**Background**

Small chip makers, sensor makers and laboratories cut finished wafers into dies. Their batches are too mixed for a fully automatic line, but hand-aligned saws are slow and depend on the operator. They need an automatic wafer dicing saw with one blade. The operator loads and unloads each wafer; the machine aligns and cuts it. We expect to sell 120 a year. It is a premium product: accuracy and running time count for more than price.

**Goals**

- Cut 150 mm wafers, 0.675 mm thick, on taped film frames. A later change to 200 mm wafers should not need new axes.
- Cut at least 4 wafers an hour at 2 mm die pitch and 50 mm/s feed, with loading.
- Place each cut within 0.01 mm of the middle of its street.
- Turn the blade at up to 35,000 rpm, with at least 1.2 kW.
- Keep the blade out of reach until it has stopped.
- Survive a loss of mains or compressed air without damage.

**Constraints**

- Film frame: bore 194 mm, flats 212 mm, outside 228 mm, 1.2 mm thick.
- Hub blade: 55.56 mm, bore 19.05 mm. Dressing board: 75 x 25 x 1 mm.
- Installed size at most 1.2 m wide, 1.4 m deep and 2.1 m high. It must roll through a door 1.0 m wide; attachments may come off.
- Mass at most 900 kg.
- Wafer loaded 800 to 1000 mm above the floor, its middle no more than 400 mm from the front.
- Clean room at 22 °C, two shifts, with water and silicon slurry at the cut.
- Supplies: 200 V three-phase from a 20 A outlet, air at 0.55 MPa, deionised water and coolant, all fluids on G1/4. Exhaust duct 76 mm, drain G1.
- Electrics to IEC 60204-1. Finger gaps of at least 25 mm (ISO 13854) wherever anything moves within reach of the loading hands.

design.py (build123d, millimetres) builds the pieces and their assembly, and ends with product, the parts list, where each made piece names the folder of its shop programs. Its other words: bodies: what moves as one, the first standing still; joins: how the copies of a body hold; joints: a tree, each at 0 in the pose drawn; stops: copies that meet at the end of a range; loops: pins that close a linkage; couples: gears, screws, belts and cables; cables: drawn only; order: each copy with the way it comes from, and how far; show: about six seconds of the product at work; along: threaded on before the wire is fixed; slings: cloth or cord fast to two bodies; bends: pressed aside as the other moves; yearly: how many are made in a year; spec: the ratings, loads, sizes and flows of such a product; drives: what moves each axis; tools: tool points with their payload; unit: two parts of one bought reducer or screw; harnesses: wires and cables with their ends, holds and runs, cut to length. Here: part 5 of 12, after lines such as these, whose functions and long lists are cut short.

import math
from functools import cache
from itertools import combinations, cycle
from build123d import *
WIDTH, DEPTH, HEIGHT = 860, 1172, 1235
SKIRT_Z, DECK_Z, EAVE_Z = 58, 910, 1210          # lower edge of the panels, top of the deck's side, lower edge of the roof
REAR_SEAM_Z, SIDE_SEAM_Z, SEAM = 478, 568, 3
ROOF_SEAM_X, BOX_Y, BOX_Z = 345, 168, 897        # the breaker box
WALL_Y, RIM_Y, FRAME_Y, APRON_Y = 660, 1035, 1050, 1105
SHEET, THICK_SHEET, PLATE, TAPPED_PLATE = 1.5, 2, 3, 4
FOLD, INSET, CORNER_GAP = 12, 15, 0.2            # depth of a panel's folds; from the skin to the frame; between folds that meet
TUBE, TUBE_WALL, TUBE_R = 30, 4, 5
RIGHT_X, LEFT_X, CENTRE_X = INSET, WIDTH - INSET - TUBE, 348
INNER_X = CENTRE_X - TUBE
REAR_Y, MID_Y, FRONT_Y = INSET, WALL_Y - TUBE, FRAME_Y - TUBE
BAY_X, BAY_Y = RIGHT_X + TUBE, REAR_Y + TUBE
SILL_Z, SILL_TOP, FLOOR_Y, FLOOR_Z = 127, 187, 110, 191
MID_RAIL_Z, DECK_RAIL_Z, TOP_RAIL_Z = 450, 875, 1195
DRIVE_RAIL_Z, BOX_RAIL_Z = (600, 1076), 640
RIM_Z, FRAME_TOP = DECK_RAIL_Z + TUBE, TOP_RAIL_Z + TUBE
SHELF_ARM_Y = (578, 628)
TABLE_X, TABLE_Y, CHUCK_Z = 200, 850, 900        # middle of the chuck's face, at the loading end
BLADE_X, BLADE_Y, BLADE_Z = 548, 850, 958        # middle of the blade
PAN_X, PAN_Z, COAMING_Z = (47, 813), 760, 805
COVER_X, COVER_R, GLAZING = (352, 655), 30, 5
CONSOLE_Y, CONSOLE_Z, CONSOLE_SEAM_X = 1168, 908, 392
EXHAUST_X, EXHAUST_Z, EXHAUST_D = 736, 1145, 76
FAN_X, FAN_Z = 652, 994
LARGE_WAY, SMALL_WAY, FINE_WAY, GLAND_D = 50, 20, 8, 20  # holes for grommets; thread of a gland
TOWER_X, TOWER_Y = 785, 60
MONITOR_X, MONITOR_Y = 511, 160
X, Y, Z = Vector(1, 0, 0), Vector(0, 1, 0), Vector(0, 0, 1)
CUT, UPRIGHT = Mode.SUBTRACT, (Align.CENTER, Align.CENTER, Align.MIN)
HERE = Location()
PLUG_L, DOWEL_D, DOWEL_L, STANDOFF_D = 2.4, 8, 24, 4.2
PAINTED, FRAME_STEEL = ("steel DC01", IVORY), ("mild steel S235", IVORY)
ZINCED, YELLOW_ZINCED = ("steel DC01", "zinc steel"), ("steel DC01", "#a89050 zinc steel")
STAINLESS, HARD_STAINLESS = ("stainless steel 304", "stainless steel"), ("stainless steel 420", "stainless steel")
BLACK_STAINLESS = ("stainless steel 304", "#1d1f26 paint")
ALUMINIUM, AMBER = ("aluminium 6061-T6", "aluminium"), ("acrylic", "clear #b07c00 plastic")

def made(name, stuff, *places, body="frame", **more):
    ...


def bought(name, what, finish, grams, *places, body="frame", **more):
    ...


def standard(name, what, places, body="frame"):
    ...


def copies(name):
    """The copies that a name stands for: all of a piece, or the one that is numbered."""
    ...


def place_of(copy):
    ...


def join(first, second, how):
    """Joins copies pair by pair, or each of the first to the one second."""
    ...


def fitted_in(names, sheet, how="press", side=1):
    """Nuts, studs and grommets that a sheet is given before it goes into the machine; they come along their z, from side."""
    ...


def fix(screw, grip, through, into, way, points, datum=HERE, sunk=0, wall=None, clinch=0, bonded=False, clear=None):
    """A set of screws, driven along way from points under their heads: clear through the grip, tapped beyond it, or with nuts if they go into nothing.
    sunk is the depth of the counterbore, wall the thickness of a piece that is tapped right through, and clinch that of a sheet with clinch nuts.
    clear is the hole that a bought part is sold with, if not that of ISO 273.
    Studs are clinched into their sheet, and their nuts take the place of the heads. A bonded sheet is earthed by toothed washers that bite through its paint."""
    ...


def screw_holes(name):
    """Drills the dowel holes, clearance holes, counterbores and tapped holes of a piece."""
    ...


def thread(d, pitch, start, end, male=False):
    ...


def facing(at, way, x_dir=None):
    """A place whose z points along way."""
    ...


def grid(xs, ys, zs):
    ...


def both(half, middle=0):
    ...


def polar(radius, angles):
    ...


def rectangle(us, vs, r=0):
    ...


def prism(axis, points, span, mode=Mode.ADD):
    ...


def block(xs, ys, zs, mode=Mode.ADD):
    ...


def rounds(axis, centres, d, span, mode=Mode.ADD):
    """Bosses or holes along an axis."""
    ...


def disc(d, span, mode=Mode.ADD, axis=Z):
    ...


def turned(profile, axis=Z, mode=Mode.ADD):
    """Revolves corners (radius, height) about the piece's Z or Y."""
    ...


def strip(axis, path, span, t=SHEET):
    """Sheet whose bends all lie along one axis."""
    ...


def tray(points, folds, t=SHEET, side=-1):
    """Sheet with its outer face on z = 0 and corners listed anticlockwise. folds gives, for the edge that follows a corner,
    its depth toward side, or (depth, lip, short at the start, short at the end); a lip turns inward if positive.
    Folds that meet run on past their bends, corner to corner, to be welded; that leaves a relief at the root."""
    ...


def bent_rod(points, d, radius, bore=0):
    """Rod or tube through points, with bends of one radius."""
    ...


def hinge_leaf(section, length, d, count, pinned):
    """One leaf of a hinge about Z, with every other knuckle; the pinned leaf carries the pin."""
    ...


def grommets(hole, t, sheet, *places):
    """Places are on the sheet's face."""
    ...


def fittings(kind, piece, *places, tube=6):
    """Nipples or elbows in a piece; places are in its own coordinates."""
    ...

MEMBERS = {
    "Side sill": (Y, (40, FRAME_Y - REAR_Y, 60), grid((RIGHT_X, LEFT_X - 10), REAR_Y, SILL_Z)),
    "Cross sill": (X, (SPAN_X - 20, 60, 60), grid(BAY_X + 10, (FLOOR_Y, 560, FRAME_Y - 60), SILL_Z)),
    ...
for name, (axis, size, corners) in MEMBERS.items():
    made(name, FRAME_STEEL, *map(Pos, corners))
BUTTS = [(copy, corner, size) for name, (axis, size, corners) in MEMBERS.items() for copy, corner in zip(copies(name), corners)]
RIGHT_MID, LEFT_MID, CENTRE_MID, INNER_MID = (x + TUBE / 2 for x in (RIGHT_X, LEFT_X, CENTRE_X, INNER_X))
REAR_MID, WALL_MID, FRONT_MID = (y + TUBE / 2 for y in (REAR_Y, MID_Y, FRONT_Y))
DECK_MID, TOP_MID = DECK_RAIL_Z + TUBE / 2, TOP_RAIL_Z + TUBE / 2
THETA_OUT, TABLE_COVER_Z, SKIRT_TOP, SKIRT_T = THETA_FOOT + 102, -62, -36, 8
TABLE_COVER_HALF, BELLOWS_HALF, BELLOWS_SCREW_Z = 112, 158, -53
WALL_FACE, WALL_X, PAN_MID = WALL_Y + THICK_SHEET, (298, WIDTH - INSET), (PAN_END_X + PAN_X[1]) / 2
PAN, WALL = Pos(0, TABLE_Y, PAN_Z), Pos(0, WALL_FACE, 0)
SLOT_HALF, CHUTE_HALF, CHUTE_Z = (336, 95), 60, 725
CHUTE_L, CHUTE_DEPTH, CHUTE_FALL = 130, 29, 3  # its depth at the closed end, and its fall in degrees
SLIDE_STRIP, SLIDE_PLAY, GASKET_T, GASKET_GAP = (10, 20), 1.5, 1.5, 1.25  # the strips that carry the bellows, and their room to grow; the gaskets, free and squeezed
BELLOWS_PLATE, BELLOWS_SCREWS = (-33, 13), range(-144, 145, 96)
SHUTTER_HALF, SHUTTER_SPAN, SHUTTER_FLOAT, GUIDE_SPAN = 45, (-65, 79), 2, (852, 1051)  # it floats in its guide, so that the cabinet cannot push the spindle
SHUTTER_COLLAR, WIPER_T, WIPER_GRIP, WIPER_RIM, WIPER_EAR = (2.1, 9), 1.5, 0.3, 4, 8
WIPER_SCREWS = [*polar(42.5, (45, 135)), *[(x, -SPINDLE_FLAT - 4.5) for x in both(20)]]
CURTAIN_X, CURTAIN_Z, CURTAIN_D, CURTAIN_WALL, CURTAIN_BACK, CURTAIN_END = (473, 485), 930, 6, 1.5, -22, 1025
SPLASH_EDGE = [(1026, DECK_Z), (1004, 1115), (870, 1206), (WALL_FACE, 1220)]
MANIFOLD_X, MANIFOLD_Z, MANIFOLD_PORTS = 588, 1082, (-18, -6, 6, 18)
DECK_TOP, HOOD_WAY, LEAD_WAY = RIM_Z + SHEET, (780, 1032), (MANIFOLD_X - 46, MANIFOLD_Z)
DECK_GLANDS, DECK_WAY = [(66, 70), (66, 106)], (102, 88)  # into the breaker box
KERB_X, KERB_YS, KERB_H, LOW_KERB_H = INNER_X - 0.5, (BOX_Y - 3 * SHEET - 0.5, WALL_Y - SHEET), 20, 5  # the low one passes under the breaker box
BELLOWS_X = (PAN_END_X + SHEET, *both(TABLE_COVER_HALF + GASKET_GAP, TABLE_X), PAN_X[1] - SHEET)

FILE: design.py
BELLOWS_Z, EXHAUST = CHUCK_Z + TABLE_COVER_Z + THICK_SHEET, Pos(EXHAUST_X, 0, EXHAUST_Z)
for name in ("Pan", "Pan end", "Pan rim", "Pan front", "Pan back"):
    made(name, STAINLESS, PAN)
made("Coaming", STAINLESS, *[PAN * Pos(PAN_MID, 0, SHEET) * Rot(0, 0, turn) for turn in (0, 180)])
made("Slide strip", ("UHMW-PE", "white plastic"), *[Pos(PAN_MID, TABLE_Y, BELLOWS_Z + BELLOWS_PLATE[0]) * Rot(0, 0, turn) * Pos(0, SLOT_HALF[1] + SHEET, 0) for turn in (0, 180)])
made("Bellows gasket", ("rubber EPDM", "black rubber"), *[Pos(TABLE_X, TABLE_Y, BELLOWS_Z) * Rot(0, 0, turn) * Pos(TABLE_COVER_HALF, 0, 0) for turn in (180, 0)], body="x slide")
for name in ("Chute", "Chute end"):
    made(name, STAINLESS, PAN * Pos(755, 0, 0) * Rot(0, CHUTE_FALL, 0) * Pos(0, 0, -CHUTE_DEPTH))
made("Deck", STAINLESS, Pos(0, 0, DECK_TOP))
for name in ("Deck kerb", "Low kerb"):
    made(name, STAINLESS, place_of("Deck-1"))
made("Column wall", STAINLESS, Pos(INNER_X, 0, 0))
made("Chamber wall", STAINLESS, WALL)
made("Wall bezel", STAINLESS, WALL)
made("Splash wall", STAINLESS, Plane.YZ.offset(COVER_X[1]).location)
made("Shutter", ("acetal (POM)", "#8c8884 plastic"), Pos(BLADE_X, WALL_FACE, BLADE_Z), body="shutter")
made("Wiper", ("rubber PU", "black rubber"), place_of("Shutter-1") * Pos(0, SHUTTER_COLLAR[1], 0), body="shutter")
made("Wiper plate", STAINLESS, place_of("Wiper-1") * Pos(0, WIPER_T, 0), body="shutter")
made("Shutter guide", STAINLESS, WALL * Pos(BLADE_X, 0, 0))
made("Curtain pipe", STAINLESS, *[WALL * Pos(x, 0, CURTAIN_Z) for x in CURTAIN_X], threads=[thread(4, 0.7, *grid(0, (CURTAIN_END - WALL_FACE, CURTAIN_END - WALL_FACE - 8), 0))])
made("Curtain post", STAINLESS, Pos(sum(CURTAIN_X) / 2, CURTAIN_END, CURTAIN_Z))
made("Water manifold", STAINLESS, WALL * Pos(MANIFOLD_X, 0, MANIFOLD_Z))
made("Exhaust pipe", STAINLESS, EXHAUST)
made("Exhaust plate", STAINLESS, EXHAUST * Pos(0, INSET, 0))
bought("Right bellows", "way cover bellows 316 wide with legs of 55, 38 to 520 long, coated fabric on PVC stiffeners", "black rubber", 740, Pos(BELLOWS_X[0], TABLE_Y, BELLOWS_Z), material="fabric")
bought("Left bellows", "way cover bellows 316 wide with legs of 55, 520 to 38 long, coated fabric on PVC stiffeners", "black rubber", 740, Pos(BELLOWS_X[2], TABLE_Y, BELLOWS_Z), material="fabric")
bought("Duct stub", "flexible duct 76 with cuff and band clip", "aluminium", 60, EXHAUST)
bought("Duct cuff", "flexible duct 76 with cuff and band clip", "white plastic", 90, EXHAUST)
bought("Supply hose", "stainless braided hose 16 x 2500", "stainless steel", 900, Pos(26, 190, DECK_TOP + 8))
bought("Pipe elbow", "push-in elbow for tube 6, with grip clip", "white plastic", 5, *[facing((x, WALL_FACE + CURTAIN_BACK, CURTAIN_Z), -Y, -Z) for x in CURTAIN_X])
CURTAIN_SCREWS = standard("Button screw M4x6", "ISO7380 M4x6", [facing((x, CURTAIN_END, CURTAIN_Z), Y) for x in CURTAIN_X])
MANIFOLD_IN, MANIFOLD_OUT = (fittings("elbow", "Water manifold", *[facing((x, y, 0), Y * side, Z * side) for x in MANIFOLD_PORTS]) for y, side in ((0, -1), (12, 1)))
for name in ("Pan end", "Pan front", "Pan back", "Coaming", "Chute", "Chute end"):
    join(name, "Pan", "weld")  # TIG, watertight
for name in ("Pan rim", "Pan front", "Pan back"):
    join(name, "Pan end", "weld")
join("Coaming-1", "Coaming-2", "weld")  # both upright seams, watertight; the pan is then filled to the coaming's edge to test it
join("Chute end", "Chute", "weld")
for pair in combinations(("Low kerb", "Deck kerb", "Deck"), 2):
    join(*pair, "weld")  # watertight
join("Exhaust plate", "Exhaust pipe", "weld")
join("Duct stub", "Exhaust pipe", "clamp")
join("Curtain pipe", "Curtain post", "glue")
join("Pipe elbow", "Curtain pipe", "clamp")
join("Supply hose", "Deck", "rests")  # stowed, like the mains lead, until the machine is installed
fix("Button M4x8", SHEET, "Pan", "Left deck rail", -Z, grid(LEFT_MID, (720, 960), DECK_TOP))
fix("Button M4x8", SHEET, "Pan rim", "Right deck rail", -Z, [(RIGHT_MID, WALL_Y + 12, DECK_TOP)])
fix("Button M4x8", SHEET, "Deck", ["Right deck rail", "Inner deck rail"], -Z, grid(RIGHT_MID, (110, 640), DECK_TOP) + [(INNER_MID, 110, DECK_TOP)])
fix("Button M4x8", SHEET, "Column wall", ["Centre top rail", "Wall post"], X, grid(INNER_X - SHEET, (200, 420), TOP_MID) + grid(INNER_X - SHEET, WALL_MID, (960, 1170)))
fix("Button M4x8", THICK_SHEET, "Chamber wall", ["Wall post", "Left mid post"], -Y, grid(INNER_MID, 0, 925) + grid(LEFT_MID, 0, (925, 1150)), WALL)
fix("Button M4x8", SHEET + THICK_SHEET, ["Wall bezel", "Chamber wall"], "Wall post", -Y, [(INNER_MID, SHEET, 1219)], WALL)
fix("Button M3x6", SHEET, "Wall bezel", "Chamber wall", -Y, grid(WALL_X[0] + 8, SHEET, (1178, 1207)), WALL, clinch=THICK_SHEET)
fix("Button M4x8", SHEET, "Exhaust plate", "Left rear post", Y, grid(LEFT_MID, INSET - SHEET, both(48, EXHAUST_Z)))
fix("Button M3x6", SHEET, "Splash wall", "Chamber wall", -Y, grid(COVER_X[1] - 9, SHEET, (940, 1060, 1180)), WALL, clinch=THICK_SHEET)
fix("Cap M3x8", 4, "Shutter guide", "Chamber wall", -Y, grid(both(51, BLADE_X), 4, (GUIDE_SPAN[0] + 25, 960, GUIDE_SPAN[1] - 4.5)) + [(BLADE_X, 4, GUIDE_SPAN[1] - 4.5)], WALL, clinch=THICK_SHEET)
fix("Button M3x10", SHEET + WIPER_T, ["Wiper plate", "Wiper"], "Shutter", -Y, [(x, SHEET, z) for x, z in WIPER_SCREWS], place_of("Wiper plate-1"), wall=SHUTTER_COLLAR[1])
fix("Cap M4x16", 12, "Water manifold", "Chamber wall", -Y, grid(both(30, MANIFOLD_X), 12, MANIFOLD_Z), WALL, clinch=THICK_SHEET)
fix("Button M4x8", SHEET, "Pan front", "Curtain post", -Y, grid(CURTAIN_X, RIM_Y, CURTAIN_Z - 45))
for coaming, copy in zip(copies("Coaming"), copies("Slide strip")):
    fix("Cap M4x16", SHEET + SLIDE_STRIP[0], [coaming, copy], [], Y, grid(range(-300, 301, 200), -SHEET, -SLIDE_STRIP[1] / 2), place_of(copy))
for x, way, side, holder in zip(BELLOWS_X, (-X, X, -X, X), ("Right", "Right", "Left", "Left"), ("Pan end", "Table cover", "Table cover", "Pan")):
    heads = grid(x - 2 * way.X, [TABLE_Y + y for y in BELLOWS_SCREWS], CHUCK_Z + BELLOWS_SCREW_Z)
    if holder != "Table cover":
        fix("Button M3x6", 2, f"{side} bellows", holder, way, heads, clinch=SHEET)
    else:
        fix("Button M3x10", THICK_SHEET + GASKET_GAP + 2, [holder, copies("Bellows gasket")[side == "Left"], f"{side} bellows"], [], way, heads)
grommets(SMALL_WAY, THICK_SHEET, "Deck", Pos(*DECK_WAY, DECK_TOP))
for hole, (x, z) in ((LARGE_WAY, HOOD_WAY), (FINE_WAY, LEAD_WAY)):
    grommets(hole, THICK_SHEET, "Chamber wall", facing((x, WALL_FACE, z), Y))

# ---------------------------------------------------------------- splash cover and hood
COVER_LEAN, COVER_FOOT = 5, DECK_TOP
FRONT = Pos(0, RIM_Y, COVER_FOOT + 0.5) * Rot(COVER_LEAN, 0, 0)  # the leaning front of cover and hood
BROW_Y = RIM_Y - (HEIGHT - COVER_FOOT - 0.5) * math.tan(math.radians(COVER_LEAN))
COVER_AXIS, COVER_HINGES, LEAF_T, PARTITION_X = (WALL_FACE + 3.5, HEIGHT - 3), (394, 608), 2.5, 482
BLACK_X, KEY_AT, METERS_AT = (657.5, WIDTH), (676, 902), (795, 238)
LOCK_L, BOLT_D, BOLT_X, BOLT_Z, BOLT_THROW = 150, 6, (-15, -2), -21, 7
WALL_TIES = [(985, 935), (965, 1105)]  # between splash wall and hood
HOOD_SEAL_W, HOOD_SEAL_T, CHEEK_HOLE, CHEEK_HOLE_D = 10, 4, (1013, 1067), 5

METER_XS, METER_TUBE_Y, METER_TUBE_Z, METER_KNOB = range(-30, 31, 20), -3, (-34, 38), (9, -46)
STAY_X, STAY_LINK, STAY_RISE, STAY_BLOCK = 495, 144, 12, 28  # the links lie toward the partition, clear of the wheel cover's hoses
STAY_ENDS = Vector(STAY_X, WALL_FACE + STAY_BLOCK + STAY_RISE, 1175), Vector(STAY_X, 890, HEIGHT - GLAZING - STAY_RISE)
STAY_CHORD = STAY_ENDS[1] - STAY_ENDS[0]
STAY_KNEE = STAY_ENDS[0] + STAY_CHORD / 2 + STAY_CHORD.cross(X).normalized() * math.sqrt(STAY_LINK ** 2 - STAY_CHORD.length ** 2 / 4)
FLAP_AXIS, FLAP_W, FLAP_HINGE_L = (FRONT * Pos(576, -GLAZING - 2.1, 275)).position, 124, 36  # hung from the front instead of the top, clear of the head at the end of Y
FLAP_HINGES, FLAP_SCREWS = [FLAP_AXIS + X * x for x in both((FLAP_W - FLAP_HINGE_L) / 2)], both(11)


def front_y(z, inside):
    return RIM_Y - (z - COVER_FOOT - 0.5) * math.tan(math.radians(COVER_LEAN)) - inside / math.cos(math.radians(COVER_LEAN))


def brow(span, back, t):
    strip(X, [(RIM_Y, COVER_FOOT + 0.5), (BROW_Y, HEIGHT, COVER_R - t), (back, HEIGHT)], span, t)


def under_brow(back, low, t):
    return [(back, low), (front_y(low, t), low), (front_y(HEIGHT - t, t), HEIGHT - t, COVER_R - t), (back, HEIGHT - t)]


def make_splash_cover():
    with BuildPart() as p:
        brow(COVER_X, COVER_AXIS[0] + 4, GLAZING)
        screw_holes("Splash cover")
    return p.part


def make_cover_side():
    with BuildPart() as p:
        prism(X, under_brow(COVER_AXIS[0] + 4, DECK_Z + 2, GLAZING), (0, GLAZING))
    return p.part


def make_cover_partition():
    with BuildPart() as p:
        prism(X, under_brow(COVER_AXIS[0] + 6, CURTAIN_Z + 10, GLAZING), (0, GLAZING))
    return p.part


def make_drip_flap():
    with BuildPart() as p:
        prism(Y, rectangle(both(FLAP_W / 2), (-250, -3), 2), (-1 - PLATE, -1))
        screw_holes("Drip flap")
    return p.part


def flat_leaf(name, length, count, pinned, heading, offset, width=14):
    """A leaf 1 thick of a hinge with knuckles of 4: it runs out at heading, its face offset to the left of the pin."""
    out, left = (Vector(v) for v in polar(1, (heading, heading + 90)))
    with BuildPart() as p:
        hinge_leaf([tuple(out * u + left * v)[:2] for u, v, _ in rectangle((0, width), (offset, offset + 1))], length, 4, count, pinned)
        screw_holes(name)
    return p.part


def make_flap_hinge():
    return flat_leaf("Flap hinge", FLAP_HINGE_L, 3, True, 90 + COVER_LEAN, -2.1)


def make_flap_leaf():
    return flat_leaf("Flap leaf", FLAP_HINGE_L, 3, False, -90, -1)


def make_cover_hinge():
    with BuildPart() as p:
        hinge_leaf(rectangle((-3.5, LEAF_T - 3.5), (-27, 0)), 60, 6, 5, True)
        screw_holes("Cover hinge")
    return p.part


def make_cover_leaf():
    with BuildPart() as p:
        hinge_leaf(rectangle((0, 27), (-2 - LEAF_T, -2)), 60, 6, 5, False)
        screw_holes("Cover leaf")
    return p.part


def make_stay_foot():
    with BuildPart() as p:
        block((-STAY_RISE, 2 - STAY_RISE), both(16), (-10, 0))
        prism(Z, [(-STAY_RISE, -5), (5, -5, 4), (5, 5, 4), (-STAY_RISE, 5)], (-2, 0))
        turned([(0, 0), (2, 0), (2, 2.2), (3.5, 2.2), (3.5, 3.2), (0, 3.2)])
        screw_holes("Stay foot")
    return p.part


def make_stay_block():
    """Sets the stay off the wall, so that it has a lever about the hinge when it snaps straight."""
    with BuildPart() as p:
        block(both(5), (0, STAY_BLOCK), both(17.5))
        screw_holes("Stay block")
    return p.part


def make_stay_doubler():
    """Spreads the stay's push over the wall."""
    with BuildPart() as p:
        prism(Y, rectangle(both(18), (-45, 19), 3), (-PLATE, 0))
        screw_holes("Stay doubler")
    return p.part


def stay_link(riveted):
    with BuildPart() as p:
        prism(Z, rectangle((-5, STAY_LINK + 5), both(5), 4.5), (0.1, 2.1))
        rounds(Z, [(0, 0)] + [(STAY_LINK, 0)] * (not riveted), 4.1, (0, 3), CUT)
        if riveted:
            rounds(Z, [(STAY_LINK, 0)], 4, (2, 5))
            rounds(Z, [(STAY_LINK, 0)], 8, (4.4, 5.4))
    return p.part


def make_lower_stay():
    return stay_link(True)


def make_upper_stay():
    return stay_link(False)


def make_bow_handle():
    with BuildPart() as p:
        bent_rod([(-50, 0, 0), (-50, 0, 33), (50, 0, 33), (50, 0, 0)], 14, 18)
        screw_holes("Bow handle")
    return p.part


def make_interlock_key():
    with BuildPart() as p:
        strip(Y, [(1, -28), (1, 0), (-52, 0)], both(9), 2)
        rounds(X, [(0, BOLT_Z)], BOLT_D + 1.5, both(1), CUT)
        screw_holes("Interlock key")
    return p.part


def make_interlock_switch():
    with BuildPart() as p:
        block((BLACK_X[0] + SHEET - KEY_AT[0], 14), both(16), (-LOCK_L, -14))
        block(both(2), both(13), (-32, -14), CUT)
        rounds(X, [(0, BOLT_Z)], BOLT_D, (BOLT_X[0], BOLT_X[1] + BOLT_THROW), CUT)
        screw_holes("Interlock switch")
    return p.part


def make_lock_bolt():
    with BuildPart() as p:
        rounds(X, [(0, BOLT_Z)], BOLT_D - 0.06, BOLT_X)
    return p.part


def make_hood():
    with BuildPart() as p:
        brow(BLACK_X, WALL_FACE, SHEET)
        block((BLACK_X[0], 700), both(18, KEY_AT[1]), (HEIGHT - SHEET, HEIGHT), CUT)
        with Locations(FRONT * Pos(METERS_AT[0], 0, METERS_AT[1])):
            Box(82, 10, 116, mode=CUT)
        screw_holes("Hood")
    return p.part


def make_hood_outer_cheek():
    with BuildPart() as p:
        prism(X, under_brow(WALL_FACE, COVER_FOOT + 0.5, SHEET), (-SHEET, 0))
    return p.part


def make_hood_gutter():
    """Leads what runs down inside the hood back into the pan."""
    with BuildPart() as p:
        x, top = BLACK_X[1] - SHEET, DECK_Z + 30
        strip(Y, [(PAN_X[1] - 8, DECK_Z), (x, DECK_Z + 14), (x, top)], (WALL_FACE + 0.5, front_y(top, SHEET)))
    return p.part


def make_hood_inner_cheek():
    with BuildPart() as p:
        prism(X, under_brow(WALL_FACE, DECK_Z, SHEET), (0, SHEET))
        block((0, SHEET), both(18, KEY_AT[1]), (HEIGHT - 20, HEIGHT), CUT)
        rounds(X, WALL_TIES, STANDOFF_D, (0, SHEET), CUT)
        rounds(X, [CHEEK_HOLE], CHEEK_HOLE_D, (0, SHEET), CUT)
        screw_holes("Hood inner cheek")
    return p.part


def make_hood_seal():
    """Shuts the gap between hood and splash wall, along the wall's edge."""
    with BuildPart() as p:
        strip(X, SPLASH_EDGE, (-HOOD_SEAL_T, 0), HOOD_SEAL_W)
        block((-HOOD_SEAL_T, 0), (WALL_FACE + 1, RIM_Y), (DECK_TOP + 1, HEIGHT), Mode.INTERSECT)
    return p.part


def make_hood_bar():
    with BuildPart() as p:
        block((0, 135), (0, 15), (-30, 0))
        screw_holes("Hood bar")
    return p.part


def make_flow_meters():
    with BuildPart() as p:
        block(both(52), (-SHEET - 3.5, -SHEET), both(57))
        block(both(40), (-26, -SHEET), both(57))
        for x in METER_XS:
            block(both(9, x), (-SHEET, 4), both(57))
            block(both(8, x), (METER_TUBE_Y - 7, 4), METER_TUBE_Z, CUT)
            block(both(9, x), (-SHEET, 4), METER_TUBE_Z, CUT)
            rounds(Y, [(x, METER_KNOB[1])], 13, (4, METER_KNOB[0]))  # gland of the needle valve
        screw_holes("Flow meters")
    return p.part


def sight_glass(d, length):
    """The tube of a flow meter, with its scale toward y."""
    with BuildPart() as p:
        disc(d, (0, length))
        for k, z in enumerate(range(6, length - 4, 5)):
            with BuildSketch(Plane.XY.offset(z)):
                with Locations((0, d / 2)):
                    Rectangle(d * (0.35 if k % 2 else 0.7), d)
                Circle(d / 2 - 0.4, mode=CUT)
            extrude(amount=0.7, mode=CUT)
    return p.part


def make_meter_tube():
    return sight_glass(12, METER_TUBE_Z[1] - METER_TUBE_Z[0])


def make_meter_knob():
    with BuildPart() as p:
        turned([(0, 0), (5, 0), (5, 2), (7, 2), (7, 12, 1), (0, 12)])
        rounds(Z, polar(7.5, range(0, 360, 30)), 2, (2, 12), CUT)
    return p.part


def along_x(x, y, z):
    """For a hinge along X: the sketch's u is y, and its v is z."""
    return facing((x, y, z), X, Y)


made("Splash cover", AMBER, HERE, body="cover")
made("Cover side", AMBER, Pos(COVER_X[0], 0, 0), body="cover")
made("Cover partition", AMBER, Pos(PARTITION_X, 0, 0), body="cover")
made("Drip flap", ("acrylic", "clear"), Pos(FLAP_AXIS), body="flap")
made("Hood", BLACK_STAINLESS, HERE)  # black outside, bare where it is wet
made("Hood outer cheek", BLACK_STAINLESS, Pos(BLACK_X[1], 0, 0))
made("Hood inner cheek", BLACK_STAINLESS, Pos(BLACK_X[0], 0, 0))
made("Hood seal", ("foam", "black rubber"), place_of("Hood inner cheek-1"))
made("Hood gutter", STAINLESS, HERE)
made("Stay doubler", STAINLESS, Pos(STAY_X + 5, WALL_Y, STAY_ENDS[0].Z))
made("Stay block", STAINLESS, place_of("Stay doubler-1") * Pos(0, THICK_SHEET, 0))
made("Hood bar", STAINLESS, Pos(670, WALL_FACE, HEIGHT - SHEET))
bought("Cover hinge", "stainless torque hinge 60 x 54, 3.5 N m", "stainless steel", 35, *[along_x(x, *COVER_AXIS) for x in COVER_HINGES])
bought("Cover leaf", "stainless torque hinge 60 x 54, 3.5 N m", "stainless steel", 30, *[along_x(x, *COVER_AXIS) for x in COVER_HINGES], body="cover")
bought("Flap hinge", "stainless butt hinge 28 x 36", "stainless steel", 6, *[along_x(*at) for at in FLAP_HINGES], body="cover")
bought("Flap leaf", "stainless butt hinge 28 x 36", "stainless steel", 5, *[along_x(*at) for at in FLAP_HINGES], body="flap")
STAY = "folding lid stay 288"
bought("Stay foot", STAY, "stainless steel", 8, facing(STAY_ENDS[0], -X, Y), facing(STAY_ENDS[1] - X * 2.2, -X, -Z), body=["frame", "cover"])
bought("Lower stay", STAY, "stainless steel", 24, facing(STAY_ENDS[0], -X, STAY_KNEE - STAY_ENDS[0]), body="lower stay")
bought("Upper stay", STAY, "stainless steel", 22, facing(STAY_KNEE - X * 2.2, -X, STAY_ENDS[1] - STAY_KNEE), body="upper stay")
bought("Interlock key", "bent operating key of a safety switch", "stainless steel", 20, Pos(*KEY_AT, HEIGHT - GLAZING), body="cover")
GUARD_LOCK = "guard-locking safety switch, locked by spring and released by a solenoid 24 V 6 W, two contacts for shut and locked"
bought("Interlock switch", GUARD_LOCK, "#a03030 plastic", 300, place_of("Interlock key-1"))
bought("Lock bolt", GUARD_LOCK, "stainless steel", 3, place_of("Interlock key-1"), body="lock bolt")
METER_BANK, METERS = "bank of four water flow meters 0 to 2 l/min with needle valves", FRONT * Pos(METERS_AT[0], 0, METERS_AT[1])
bought("Flow meters", METER_BANK, "stainless steel", 380, METERS)
bought("Meter tube", METER_BANK, "clear", 8, *[METERS * Pos(x, METER_TUBE_Y, METER_TUBE_Z[0]) for x in METER_XS])
bought("Meter knob", METER_BANK, "black plastic", 2, *[METERS * facing((x, *METER_KNOB), Y) for x in METER_XS])
for piece in ("Cover side", "Cover partition"):
    join(piece, "Splash cover", "glue")  # annealed, then cemented
join("Hood outer cheek", "Hood", "weld")
join("Hood inner cheek", "Hood", "weld")
join("Hood gutter", "Hood outer cheek", "weld")  # all along its upper edge, so that no water gets into the lap
join("Hood seal", "Hood inner cheek", "glue")
for k, x in enumerate(COVER_HINGES, 1):
    fix("Button M4x10", LEAF_T + THICK_SHEET, [f"Cover hinge-{k}", "Chamber wall"], "Wall rail", -Y, grid((x - 21, x, x + 21), LEAF_T, TOP_MID + 3), WALL)
    fix("Button M4x12", GLAZING + LEAF_T, ["Splash cover", f"Cover leaf-{k}"], [], -Z, grid((x - 21, x, x + 21), COVER_AXIS[0] + 18, HEIGHT))
for k, at in enumerate(FLAP_HINGES, 1):
    fix("Button M3x10", GLAZING + 1, ["Splash cover", f"Flap hinge-{k}"], [], -Y, grid(FLAP_SCREWS, GLAZING + 2.1, 9), Pos(at) * Rot(COVER_LEAN, 0, 0))
    fix("Button M3x10", PLATE + 1, [f"Flap leaf-{k}", "Drip flap"], [], -Y, grid(FLAP_SCREWS, 0, -9), Pos(at))
fix("Button M4x35", 2 + STAY_BLOCK + THICK_SHEET, ["Stay foot-1", "Stay block", "Chamber wall"], "Stay doubler", -X, grid(2 - STAY_RISE, both(12), -5), place_of("Stay foot-1"), wall=PLATE)
fix("Button M3x10", GLAZING + 2, ["Splash cover", "Stay foot-2"], [], X, grid(-STAY_RISE - GLAZING, both(12), -5), place_of("Stay foot-2"))
fix("Button M4x12", GLAZING + 2, ["Splash cover", "Interlock key"], [], -Z, grid((KEY_AT[0] - 45, KEY_AT[0] - 32), KEY_AT[1], HEIGHT))
fix("Button M4x8", SHEET, "Hood inner cheek", "Interlock switch", X, grid(BLACK_X[0], both(10, KEY_AT[1]), 1150))
fitted_in(standard("Short standoff", "STANDOFF M3x4", [facing((BLACK_X[0] + SHEET, *at), -X) for at in WALL_TIES]), "Hood inner cheek", side=-1)
fix("Button M3x6", SHEET, "Splash wall", "Short standoff", X, [(COVER_X[1] - SHEET, *at) for at in WALL_TIES])
fix("Stud M4x10", 3.5, "Flow meters", "Hood", Y, grid(both(47), -SHEET - 3.5, both(45)), METERS, clinch=SHEET)
fix("Cap M4x25", 15 + THICK_SHEET, ["Hood bar", "Chamber wall"], "Wall rail", -Y, grid((35, 100), 15, -21), place_of("Hood bar-1"), wall=TUBE_WALL)
fix("Button M4x8", SHEET, "Hood", "Hood bar", -Z, grid((10, 67.5, 125), 7.5, SHEET), place_of("Hood bar-1"), bonded=True)

# ---------------------------------------------------------------- outer panels, each drawn flat with its outer face on z = 0
REAR, RIGHT, LEFT, APRON = Plane.XZ.location, Plane.YZ.location, Plane.YZ.offset(WIDTH).location, Plane.XZ.offset(-APRON_Y).location
REAR_X, SIDE_Y, PANEL_TOP = (3, WIDTH - 3), (FOLD + 1.5, FRAME_Y - 4), EAVE_Z - SEAM
SLOT, SLOT_PITCH = (35, 5), (10.2, 45)
SLOT_FIELDS = [(454, 1128, 15, 2), (454, 1038, 13, 3), (768, 1038, 7, 2), (768, 791, 7, 2)]  # first slot, columns, rows
PULL, REAR_PULLS, LEFT_PULLS = (98, 21), [(x, 856) for x in both(214, WIDTH / 2)], [(150, 698), (497, 698)]
MESH_X, MESH_Z, MESH_PITCH, MESH_EYE, MESH_COUNT, MESH_T = (210, 526), (185, 396), (12.5, 32), (10.2, 26), (25, 7), 1
MESH_MARGIN = 40  # plain, behind the panel
UTILITY_X, UTILITY_Z = 755, 343
ALL_FOUR = dict.fromkeys(range(4), FOLD)
LOWER_TOP, REAR_STEP, NOTCH_Z = SIDE_SEAM_Z - SEAM / 2, BOX_Z - SEAM, 565
LUG_SIZE, LOCK_AT = (20, 12, 12), 6.7  # a panel's lug, and its screw from the frame's face


def corners(us, vs):
    return [corner[:2] for corner in rectangle(us, vs)]


def pull_holes(middles):
    for u, v in middles:
        block(both(PULL[0] / 2, u), both(PULL[1] / 2, v), (-SHEET, 0), CUT)


def make_upper_rear_panel():
    (x0, x1), low, step, notch = REAR_X, REAR_SEAM_Z + SEAM / 2, REAR_STEP, both(70, EXHAUST_X + 2)
    with BuildPart() as p:
        tray([(x0, low), (250, low), (250, 599), (355, 599), (355, NOTCH_Z), (411, NOTCH_Z), (411, low), (x1, low), (x1, PANEL_TOP), (notch[1], PANEL_TOP), (notch[1], 1150),
              (notch[0], 1150), (notch[0], PANEL_TOP), (CENTRE_X + 1, PANEL_TOP), (CENTRE_X + 1, step), (x0, step)],
             {**dict.fromkeys((0, 6, 7, 8, 12, 15), FOLD), 4: (FOLD, 0, 0, 4), 14: (FOLD, 0, 4, 0)})
        prism(Z, [(notch[0], 1066, 69), (notch[1], 1066, 69), (notch[1], 1160), (notch[0], 1160)], (-SHEET, 0), CUT)
        block(both(66, FAN_X), both(65, FAN_Z), (-SHEET, 0), CUT)
        pull_holes(REAR_PULLS)
        with BuildSketch():
            with Locations(*[(x + i * SLOT_PITCH[0], z - k * SLOT_PITCH[1]) for x, z, columns, rows in SLOT_FIELDS for i in range(columns) for k in range(rows)]):
                SlotOverall(*SLOT, rotation=90)
        extrude(amount=-SHEET, mode=CUT)
        screw_holes("Upper rear panel")
    return p.part


def make_lower_rear_panel():
    (x0, x1), top = REAR_X, REAR_SEAM_Z - SEAM / 2
    with BuildPart() as p:
        tray([(x0, SKIRT_Z), (UTILITY_X, SKIRT_Z), (UTILITY_X, UTILITY_Z), (x1, UTILITY_Z), (x1, top), (x0, top)], dict.fromkeys((0, 3, 4, 5), FOLD))
        block(MESH_X, MESH_Z, (-SHEET, 0), CUT)
        screw_holes("Lower rear panel")
    return p.part


def make_vent_mesh():
    (dx, dz), (w, h), (columns, rows) = MESH_PITCH, MESH_EYE, MESH_COUNT
    rim = Wire.make_polygon(corners(both((MESH_X[1] - MESH_X[0]) / 2 + MESH_MARGIN), both((MESH_Z[1] - MESH_Z[0]) / 2 + MESH_MARGIN)))
    diamond = Wire.make_polygon([(-w / 2, 0), (0, -h / 2), (w / 2, 0), (0, h / 2)])
    with BuildPart() as p:
        extrude(Face(rim, [Pos(i * dx / 2, k * dz / 2) * diamond for i in range(-columns, columns + 1) for k in range(-rows, rows + 1) if (i + k) % 2]), amount=MESH_T, dir=-Z)
    return p.part


def plain_panel(name, us, vs, side, folds=ALL_FOUR):
    with BuildPart() as p:
        tray(corners(us, vs), folds, side=side)
        screw_holes(name)
    return p.part


def make_upper_right_panel():
    return plain_panel("Upper right panel", SIDE_Y, (LOWER_TOP + SEAM, DECK_Z), 1)


def make_lower_right_panel():
    return plain_panel("Lower right panel", SIDE_Y, (SKIRT_Z, LOWER_TOP), 1)


def make_apron():
    return plain_panel("Apron", (0, WIDTH), (SKIRT_Z, LOWER_TOP), 1, {0: FOLD, 1: APRON_Y - FRAME_Y - 1, 2: FOLD, 3: APRON_Y - FRAME_Y - 1})


def make_rear_left_panel():
    with BuildPart() as p:
        tray(corners((SIDE_Y[0], WALL_Y), (SKIRT_Z, PANEL_TOP)), ALL_FOUR)
        pull_holes(LEFT_PULLS)
        screw_holes("Rear left panel")
    return p.part


def make_front_left_panel():
    with BuildPart() as p:
        tray(corners((WALL_Y + SEAM, SIDE_Y[1]), (SKIRT_Z, RIM_Z - SEAM)), ALL_FOUR)
        block(both(CHUTE_HALF + 4, TABLE_Y), (CHUTE_Z - 4, PAN_Z + 4), (-SHEET, 0), CUT)
        rounds(Z, BOX_MOUNTS, 18, (-SHEET, 0), CUT)
        screw_holes("Front left panel")
    return p.part


def make_pull():
    x, y = PULL[0] / 2 - 0.1, PULL[1] / 2 - 0.1
    with BuildPart() as p:
        prism(Z, rectangle(both(52), both(13.5), 2), (0, 2))
        block(both(x), both(y), (-12, 0))
        prism(Y, [(-x, -6), (x, -6), (x + 0.6, -SHEET), (-x - 0.6, -SHEET)], both(5))  # barbs
        prism(Z, rectangle(both(x - 1.5), both(y - 1.5), 2), (-10.5, 2), CUT)
    return p.part


def make_panel_ledge():
    """Drawn with z out of the frame's face and y toward the panel's edge."""
    with BuildPart() as p:
        strip(X, [(-24, 0), (0, 0), (0, 11)], both(11))
        screw_holes("Panel ledge")
    return p.part


def make_panel_lug():
    with BuildPart() as p:
        block(both(LUG_SIZE[0] / 2), (-LUG_SIZE[1], 0), (0, LUG_SIZE[2]))
        screw_holes("Panel lug")
    return p.part


def make_catch_tab():
    with BuildPart() as p:
        block(both(30), (0, 8), (-25, 0))
        screw_holes("Catch tab")
    return p.part


def make_magnetic_catch():
    with BuildPart() as p:
        block(both(7), both(23), (0, 3))
        block(both(7), both(12), (3, INSET - SHEET))
        screw_holes("Magnetic catch")
    return p.part


BOX_MOUNTS = [(y, BOX_RAIL_Z + TUBE / 2) for y in (740, 960)] + [(FRONT_MID - 4, 840)]
for name, plane in (("Upper rear panel", REAR), ("Lower rear panel", REAR), ("Upper right panel", RIGHT), ("Lower right panel", RIGHT),
                    ("Rear left panel", LEFT), ("Front left panel", LEFT), ("Apron", APRON)):
    made(name, PAINTED, plane)
made("Vent mesh", PAINTED, REAR * Pos(sum(MESH_X) / 2, sum(MESH_Z) / 2, -SHEET))
bought("Pull", "snap-in recessed pull 104 x 27", "black plastic", 14, *[REAR * Pos(at) for at in REAR_PULLS], *[LEFT * Pos(at) for at in LEFT_PULLS], material="ABS")
join("Vent mesh", "Lower rear panel", "weld")  # spot welds
for copy, panel in zip(copies("Pull"), ["Upper rear panel"] * 2 + ["Rear left panel"] * 2):
    join(copy, panel, "snap")


def member_at(point):
    return next(copy for copy, corner, size in BUTTS if all(corner[k] <= v <= corner[k] + size[k] for k, v in enumerate(point)))


def magnetic_catch(at, out, tab=None):
    post = tab or member_at(at - out)
    catch, = bought("Magnetic catch", "magnet catch 46 x 14, 60 N", "brass", 25, facing(at, out, (X if tab else MEMBERS[post.rpartition("-")[0]][0]).cross(out)), material="ferrite magnet")
    fix("Button M4x8", 3, catch, post, -Z, grid(0, both(18), 3), place_of(catch))
    return catch


def hang(panel, out, ledges, catches, lugs, lug_edge, ledge_edge=Z):
    """A panel's fold lies on two ledges, magnetic catches draw it to the frame, and screws through the fold at lug_edge lock it to welded lugs.
    Places are on the frame's face."""
    for at in map(Vector, ledges):
        ledge, = made("Panel ledge", YELLOW_ZINCED, facing(at, out, ledge_edge.cross(out)))
        fix("Button M4x8", SHEET, ledge, member_at(at - out - ledge_edge * 14), -Z, grid(both(5), -14, SHEET), place_of(ledge))
    for at in map(Vector, catches):
        join(panel, magnetic_catch(at, out), "magnet")
    for at in map(Vector, lugs):
        lug, = made("Panel lug", FRAME_STEEL, facing(at, out, lug_edge.cross(out)))
        join(lug, member_at(at - out - lug_edge * 6), "weld")
        fix("Button M4x8", SHEET, panel, lug, -Y, [(0, SHEET, LOCK_AT)], place_of(lug), wall=LUG_SIZE[1], bonded=True)


# The rear panels hide the screws of the side panels, and the upper one those of the lower: the cabinet opens only with a hex key
POSTS_X, OUTER_X, LOWER_REAR_FOLD = (RIGHT_MID, LEFT_MID), WIDTH - INSET, REAR_SEAM_Z - SEAM / 2 - SHEET
hang("Lower rear panel", -Y, grid((120, 700), INSET, LOWER_REAR_FOLD), [(RIGHT_MID, INSET, 230), (LEFT_MID, INSET, 380)], grid((180, 780), INSET, LOWER_REAR_FOLD), Z)
hang("Upper rear panel", -Y, grid(POSTS_X, INSET, REAR_SEAM_Z), [(RIGHT_MID, INSET, 800), (LEFT_MID, INSET, 900), (CENTRE_MID, INSET, 700)],
     [(CENTRE_MID + 2, INSET, NOTCH_Z + SHEET)], -Z, -Z)
CATCH_TAB, = made("Catch tab", FRAME_STEEL, Pos(600, REAR_Y, TOP_RAIL_Z))
join(CATCH_TAB, "Rear top rail", "weld")
join("Upper rear panel", magnetic_catch(place_of(CATCH_TAB).position - Z * 15, -Y, CATCH_TAB), "magnet")
hang("Lower right panel", -X, grid(INSET, (REAR_MID + 2, FRONT_MID - 3), LOWER_TOP - SHEET), grid(INSET, (REAR_MID, FRONT_MID), 280), grid(INSET, REAR_Y, (157, 420)), -Y)
hang("Upper right panel", -X, grid(INSET, (200, WALL_Y), DECK_Z - SHEET), grid(INSET, (REAR_MID, FRONT_MID), 620), grid(INSET, REAR_Y, (675, 850)), -Y)
hang("Rear left panel", X, grid(OUTER_X, (REAR_MID + 2, WALL_MID - 3), PANEL_TOP - SHEET), grid(OUTER_X, WALL_MID, (280, 1100)), grid(OUTER_X, REAR_Y, (420, 1150)), -Y)
hang("Front left panel", X, grid(OUTER_X, (760, 920), RIM_Z - SEAM - SHEET), [(OUTER_X, FRONT_MID, 280), (OUTER_X, 720, SILL_Z + 30)], grid(OUTER_X, (700, 980), RIM_Z - SEAM - SHEET), Z)
hang("Apron", Y, grid(POSTS_X, APRON_Y - INSET, LOWER_TOP - SHEET), grid(POSTS_X, APRON_Y - INSET, 500), grid(POSTS_X, APRON_Y - INSET, SKIRT_Z + SHEET), -Z)

# ---------------------------------------------------------------- roof, shelf, monitor and signal tower
SHELF_Y, SHELF_Z, MAT_T = 650, FRAME_TOP + THICK_SHEET, 10
ROOF_WAYS = {SMALL_WAY: (TOWER_X, TOWER_Y), LARGE_WAY: (600, 130)}  # for the tower's lead, and for the monitor's two cords with their plugs
STAND_CLIPS, MONITOR_SOCKETS = grid(both(16), 63, 130), grid(both(22), 13, -92)


def make_roof():
    with BuildPart() as p:
        tray(corners((ROOF_SEAM_X + 1, WIDTH), (0, WALL_Y)), dict.fromkeys((0, 1), HEIGHT - EAVE_Z), THICK_SHEET)
        for d, at in ROOF_WAYS.items():
            rounds(Z, [at], d, (-THICK_SHEET, 0), CUT)
        screw_holes("Roof")
    return p.part


def make_shelf():
    with BuildPart() as p:
        tray(corners((0, ROOF_SEAM_X - 1), (3, SHELF_Y)), {2: (SHELF_Z - EAVE_Z, 0, ROOF_SEAM_X + 2 - INNER_X, 0), 3: SHELF_Z - EAVE_Z}, THICK_SHEET)
        for x in (215, 230):  # notches in the front fold
            prism(Y, [(x - 3, EAVE_Z), (x + 3, EAVE_Z), (x + 3, EAVE_Z + 5, 2.5), (x - 3, EAVE_Z + 5, 2.5)], (SHELF_Y - THICK_SHEET, SHELF_Y), CUT)
        screw_holes("Shelf")
    return p.part


def make_shelf_arm():
    """Carries the free corner of the shelf."""
    with BuildPart() as p:
        block((INSET, INNER_X), SHELF_ARM_Y, (EAVE_Z, FRAME_TOP))
        screw_holes("Shelf arm")
    return p.part


def make_shelf_cap():
    with BuildPart() as p:
        tray(corners((0, ROOF_SEAM_X - 1), (0, BOX_Y + 2)), {0: HEIGHT - EAVE_Z, 2: HEIGHT - SHELF_Z, 3: HEIGHT - SHELF_Z})
    return p.part


def make_shelf_mat():
    with BuildPart() as p:
        prism(Z, rectangle((0, ROOF_SEAM_X - 1), (BOX_Y + 3, SHELF_Y), 2), (0, MAT_T))
        screw_holes("Shelf mat")
    return p.part

def make_monitor_stand():
    with BuildPart() as p:
        prism(Z, [(-52, -10, 8), (52, -10, 8), (125, 210, 15), (-125, 210, 15)], (0, 12))
        prism(Z, rectangle(both(37), (0, 57), 3), (12, 214))
        prism(X, [(0, 40), (0, 212), (-16, 212), (-16, 56)], both(33))  # cable cover
        prism(Z, rectangle(both(31), (4, 52), 3), (214, 420))
        for x in both(18):  # guides of the lift
            block(both(0.75, x), (4, 5), (214, 420), CUT)
        rounds(Y, [(0, 28)], 7, (0, 3), CUT)  # screw of the foot
        block(both(22), (52, 92), (340, 400))
        rounds(Y, [(0, 370)], 100, (88, 100))
        rounds(X, [(14, 213)], 20, (37, 62))  # height lock
        rounds(X, [(14, 213)], 36, (62, 80))
        for x, y, z in STAND_CLIPS:  # bridges for the cords
            block(both(3, x), (y - 6, y), both(6, z))
            block(both(3, x), (y - 6, y - 2), both(3.5, z), CUT)
    return p.part


def make_monitor():
    with BuildPart() as p:
        for seam, span in ((0, (25, 44)), (1, (44, 45)), (0, (45, 66))):  # back and bezel
            prism(Y, rectangle(both(220 - seam), both(183 - seam), 4), span)
        prism(Y, rectangle(both(204), both(153, 6)), (63, 66), CUT)  # screen
        prism(X, [(0, -78), (25, -92), (25, 150), (0, 135)], both(195))
        block(both(45), (2, 25), (MONITOR_SOCKETS[0][2], -70))  # sockets
        for z in range(-70, 130, 10):  # vents
            for xs in ((-185, -70), (70, 185)):
                block(xs, (0, 2), (z, z + 3), CUT)
        for x in (-200, -95, -45, 45, 95, 200):
            block(both(3, x), (25, 28), (-174, -166), CUT)
    return p.part


TOWER_D, LENS_H, TOWER_LENS_Z, TOWER_RING_H = 56, 64, 415, 5


def make_tower_pole():
    with BuildPart() as p:
        turned([(8, 3), (14, 3), (14, 0), (45, 0), (45, 6), (16, 6, 5), (14, 70), (11, 70), (11, 330), (8, 330)])
        screw_holes("Tower pole")
    return p.part


def make_tower_body():
    with BuildPart() as p:
        turned([(0, 330), (TOWER_D / 2, 330, 6), (TOWER_D / 2, TOWER_LENS_Z), (0, TOWER_LENS_Z)])
        turned(rectangle((TOWER_D / 2 - 0.6, TOWER_D / 2), (355, 356)), mode=CUT)  # seam
    return p.part


@cache
def tower_lens():
    with BuildPart() as p:
        disc(TOWER_D, (TOWER_RING_H, LENS_H))
        rounds(Z, polar(TOWER_D / 2 + 1.5, range(5, 360, 15)), 4, (TOWER_RING_H, LENS_H), CUT)  # flutes
    return p.part


make_green_lens = make_amber_lens = make_red_lens = tower_lens


def make_tower_ring():
    with BuildPart() as p:
        disc(TOWER_D + 1, (0, TOWER_RING_H))
    return p.part


def make_tower_cap():
    with BuildPart() as p:
        turned([(0, 0), (TOWER_D / 2, 0), (TOWER_D / 2, 8, 3), (0, 8)])
    return p.part


TOWER, SIGNAL, SCREEN = Pos(TOWER_X, TOWER_Y, HEIGHT), "signal tower 56 mm, three lamps 24 V 6 W, on a pole", "LCD monitor 20 inch, 100 V 55 W, with stand"
made("Roof", PAINTED, Pos(0, 0, HEIGHT))
made("Shelf", PAINTED, Pos(0, 0, SHELF_Z))
made("Shelf arm", FRAME_STEEL, HERE)
made("Shelf cap", PAINTED, Pos(0, 0, HEIGHT))
made("Shelf mat", ("PVC", "#7a5c34 plastic"), Pos(0, 0, SHELF_Z))
bought("Monitor stand", SCREEN, "#26262a plastic", 2600, Pos(MONITOR_X, MONITOR_Y, HEIGHT))
bought("Monitor", SCREEN, "#26262a plastic", 5200, Pos(MONITOR_X, MONITOR_Y + 100, HEIGHT + 370))
bought("Tower pole", SIGNAL, "aluminium", 280, TOWER)
bought("Tower body", SIGNAL, "#e2e0d4 plastic", 180, TOWER)
for k, (name, colour) in enumerate((("Green lens", "#109060"), ("Amber lens", "#e09a10"), ("Red lens", "#d02838"))):
    bought(name, SIGNAL, f"{colour} plastic", 60, TOWER * Pos(0, 0, TOWER_LENS_Z + k * LENS_H))
    bought("Tower ring", SIGNAL, "#e2e0d4 plastic", 10, place_of(f"{name}-1"))
bought("Tower cap", SIGNAL, "#e2e0d4 plastic", 15, TOWER * Pos(0, 0, TOWER_LENS_Z + 3 * LENS_H))
join("Shelf arm", "Centre top rail", "weld")
join("Shelf cap", "Shelf", "weld")
join("Monitor stand", "Roof", "rests")
fix("Button M4x8", THICK_SHEET, "Roof", "Roof pad", -Z, grid((CENTRE_MID, LEFT_MID), (130, 600), HEIGHT), bonded=True)
fix("Cap M4x12", 7.5, ["Shelf mat", "Shelf"], "Centre top rail", -Z, grid(INNER_MID, (190, 400, 610), SHELF_Z + 5.5), sunk=4.5)
fix("Cap M4x12", 7.5, ["Shelf mat", "Shelf"], "Shelf arm", -Z, grid(RIGHT_MID, 610, SHELF_Z + 5.5), sunk=4.5)
fix("Cap M4x12", 5.5, "Shelf mat", "Shelf", -Z, grid(RIGHT_MID, 190, SHELF_Z + 5.5), sunk=4.5, clinch=THICK_SHEET)
fix("Button M4x10", 6, "Tower pole", "Roof", -Z, [(u, v, 6) for u, v in polar(36, (90, 210, 330))], TOWER, clinch=THICK_SHEET)
for hole, at in ROOF_WAYS.items():
    grommets(hole, THICK_SHEET, "Roof", Pos(*at, HEIGHT))

# ---------------------------------------------------------------- breaker box
DOOR_X, DOOR_AXIS, DOOR_MID = (1, ROOF_SEAM_X - 2), (ROOF_SEAM_X + 0.5, 1), (BOX_Z + PANEL_TOP) / 2
POCKET_X, POCKET_Z, POCKET_DEPTH = (47, 113), (977, 1110), 30
LAMP_Z, STOP_Z, CATCH_Z, BUTTON_HOLE, HANDLE_HOLE = 1084, 1027, 1120, 22.3, 86
BREAKER = REAR * Pos(263, 1045, 0)
BREAKER_PLATE_T, EARTH_WAYS = 5, range(20, -21, -10)
BREAKER_BACK = BOX_Y - 2 * SHEET - BREAKER_PLATE_T
LATCH_R, LATCH_Z, HOOK_X = 53, (-24, -20), (-57, -46)  # while the handle is on, its arm stands in the hook of the door


def make_breaker_box():
    with BuildPart() as p:
        strip(Z, [(CENTRE_X, REAR_Y + 3), (CENTRE_X, BOX_Y - SHEET), (4, BOX_Y - SHEET)], (DECK_Z + 2, FRAME_TOP - 0.5))
        block((INNER_X - 2, CENTRE_X), (0, BOX_Y), (TOP_RAIL_Z - 1, FRAME_TOP), CUT)
        block((KERB_X - SHEET - 1, CENTRE_X), (0, BOX_Y), (DECK_TOP, DECK_TOP + KERB_H + 1), CUT)  # over the deck's kerb
        screw_holes("Breaker box")
    return p.part


def make_box_side():
    with BuildPart() as p:
        strip(Z, [(24, BOX_Y), (0, BOX_Y), (0, REAR_Y - SHEET), (BAY_X - 4, REAR_Y - SHEET)], (DECK_Z + 2, PANEL_TOP))
        block((RIGHT_MID - 9, BAY_X), (0, REAR_Y), both(25, CATCH_Z), CUT)  # for the door's catch
        screw_holes("Box side")
    return p.part


def make_breaker_plate():
    with BuildPart() as p:
        prism(Z, rectangle((-90, 60), both(90), 3), (-BREAKER_BACK - BREAKER_PLATE_T, -BREAKER_BACK))
        screw_holes("Breaker plate")
    return p.part


def make_breaker_door():
    with BuildPart() as p:
        tray(corners(DOOR_X, (BOX_Z, PANEL_TOP)), ALL_FOUR)
        block(POCKET_X, POCKET_Z, (-SHEET, 0), CUT)
        rounds(Z, [(BREAKER.position.X, BREAKER.position.Z)], HANDLE_HOLE, (-SHEET, 0), CUT)
        rounds(Z, [(RIGHT_MID, 1194)], 8, (-SHEET, 0), CUT)
        screw_holes("Breaker door")
    return p.part


def make_button_pocket():
    with BuildPart() as p:
        tray(corners((POCKET_X[0] - SHEET, POCKET_X[1] + SHEET), (POCKET_Z[0] - SHEET, POCKET_Z[1] + SHEET)), dict.fromkeys(range(4), POCKET_DEPTH), side=1)
        rounds(Z, [(sum(POCKET_X) / 2, z) for z in (LAMP_Z, STOP_Z)], BUTTON_HOLE, (0, SHEET), CUT)
    return p.part


def make_door_hinge():
    with BuildPart() as p:
        back = INSET - DOOR_AXIS[1]
        hinge_leaf([(0.5, 0), (1.5, 0), (1.5, back - 1), (24, back - 1), (24, back), (0.5, back)], 300, 4, 11, True)
        screw_holes("Door hinge")
    return p.part


def make_door_leaf():
    with BuildPart() as p:
        hinge_leaf(rectangle((-2.5, -1.5), (0, 11)), 300, 4, 11, False)
    return p.part


def make_breaker():
    with BuildPart() as p:
        block(both(37.5), both(75), (-BREAKER_BACK, 5.5 - BREAKER_BACK))
        block(both(37.5), both(65), (-BREAKER_BACK, -95))
        block(both(37.5), both(45), (-95, -8))  # rotary mechanism
        turned([(0, -8), (39, -8), (39, 6), (36, 24), (0, 24)])
        low, high = LATCH_Z[0] - 0.05, LATCH_Z[1] + 0.05
        turned([(0, low), (10, low), (10, high), (6.05, high), (6.05, 24), (0, 24)], mode=CUT)
        prism(Z, rectangle((-LATCH_R, 6), (-LATCH_R, 6)), (low, high), CUT)  # the arm's quarter turn
        screw_holes("Breaker")
    return p.part


def make_breaker_knob():
    with BuildPart() as p:
        turned([(0, LATCH_Z[0]), (9, LATCH_Z[0]), (9, LATCH_Z[1]), (6, LATCH_Z[1]), (6, 24.1), (29, 24.1), (28, 28), (0, 28)])
        prism(X, [(-35, 25), (35, 25), (34, 40, 4), (14, 48, 50), (-14, 48, 50), (-34, 40, 4)], both(11))
        prism(Z, [(0, -6), (0, 6), (-LATCH_R, 6, 3), (-LATCH_R, -6, 3)], LATCH_Z)
        disc(13, (42, 48), CUT)  # for the handle's screw
    return p.part


def make_door_hook():
    with BuildPart() as p:
        low = LATCH_Z[0] - 1.5 - SHEET
        strip(Y, [(-34, -SHEET), (HOOK_X[0], -SHEET), (HOOK_X[0], low), (HOOK_X[1], low)], both(48))
        disc(HANDLE_HOLE, (-2 * SHEET, -SHEET), CUT)
        screw_holes("Door hook")
    return p.part


def make_escutcheon():
    with BuildPart() as p:
        prism(Z, rectangle(both(52.5), both(52.5), 4), (0, 3))
        prism(Z, rectangle(both(49), both(49), 3), (3, 6))
        chamfer(p.edges().group_by(Axis.Z)[-1], 1)
        disc(84, (0, 6), CUT)
        screw_holes("Escutcheon")
    return p.part


def make_stop_switch():
    with BuildPart() as p:
        turned([(0, -40), (9, -40), (9, -14), (11, -14), (11, 0), (15, 0), (15, 14), (8.05, 14), (8.05, 6), (9.5, 6), (9.5, 0), (0, 0)])
    return p.part


def make_stop_button():
    with BuildPart() as p:
        turned([(0, 4), (9.3, 4), (9.3, 6), (8, 6), (8, 19), (15.3, 19), (15.3, 13), (16.5, 13), (16.5, 20), (20, 22), (20, 30, 3), (15, 31), (0, 31)])
        for r in (7, 13):
            turned(rectangle(both(0.5, r), (30.4, 31)), mode=CUT)
    return p.part


def make_legend_ring():
    with BuildPart() as p:
        turned(rectangle((BUTTON_HOLE / 2, 29), (0, 1)))
    return p.part


def make_power_lamp():
    with BuildPart() as p:
        turned([(0, -35), (9, -35), (9, -14), (11, -14), (11, 0), (15, 0), (15, 6, 1), (0, 6)])
    return p.part


def make_lamp_lens():
    with BuildPart() as p:
        turned([(0, 6), (12, 6), (12, 17, 9), (0, 17)])
    return p.part


def make_panel_nut():
    with BuildPart() as p:
        turned(rectangle((11, 14.5), (-6, 0)))
    return p.part


def make_earth_bar():
    with BuildPart() as p:
        block(both(5), both(36), (0, 4))
        block(both(5), both(26), (4, 14))
        rounds(Z, [(0, v) for v in EARTH_WAYS], 6, (14, 17))  # clamping screws
        screw_holes("Earth bar")
    return p.part


POCKET_FLOOR = REAR * Pos(sum(POCKET_X) / 2, 0, -POCKET_DEPTH)
STOPS, LAMP = [POCKET_FLOOR * Pos(0, STOP_Z, 0), Pos(54, 1101, CONSOLE_Z)], POCKET_FLOOR * Pos(0, LAMP_Z, 0)
MAIN_SWITCH, EMERGENCY = "moulded-case earth-leakage breaker, three poles 20 A, 30 mA, with terminal covers and door-locking rotary handle", "emergency stop switch 22 mm, head 40, two break contacts"
BUTTON_THREAD = [thread(22, 1.5, (0, 0, 0), (0, 0, -14), male=True)]
made("Breaker box", PAINTED, HERE)
made("Box side", PAINTED, HERE)
made("Breaker plate", PAINTED, BREAKER)
made("Breaker door", PAINTED, REAR, body="breaker door")
made("Door hook", ZINCED, BREAKER, body="breaker door")
made("Button pocket", PAINTED, REAR * Pos(0, 0, -POCKET_DEPTH - SHEET), body="breaker door")
bought("Door hinge", "cranked steel piano hinge 300", "zinc steel", 110, Pos(*DOOR_AXIS, DOOR_MID), material="steel DC01")
bought("Door leaf", "cranked steel piano hinge 300", "zinc steel", 40, Pos(*DOOR_AXIS, DOOR_MID), body="breaker door", material="steel DC01")
bought("Breaker", MAIN_SWITCH, "black plastic", 1300, BREAKER)
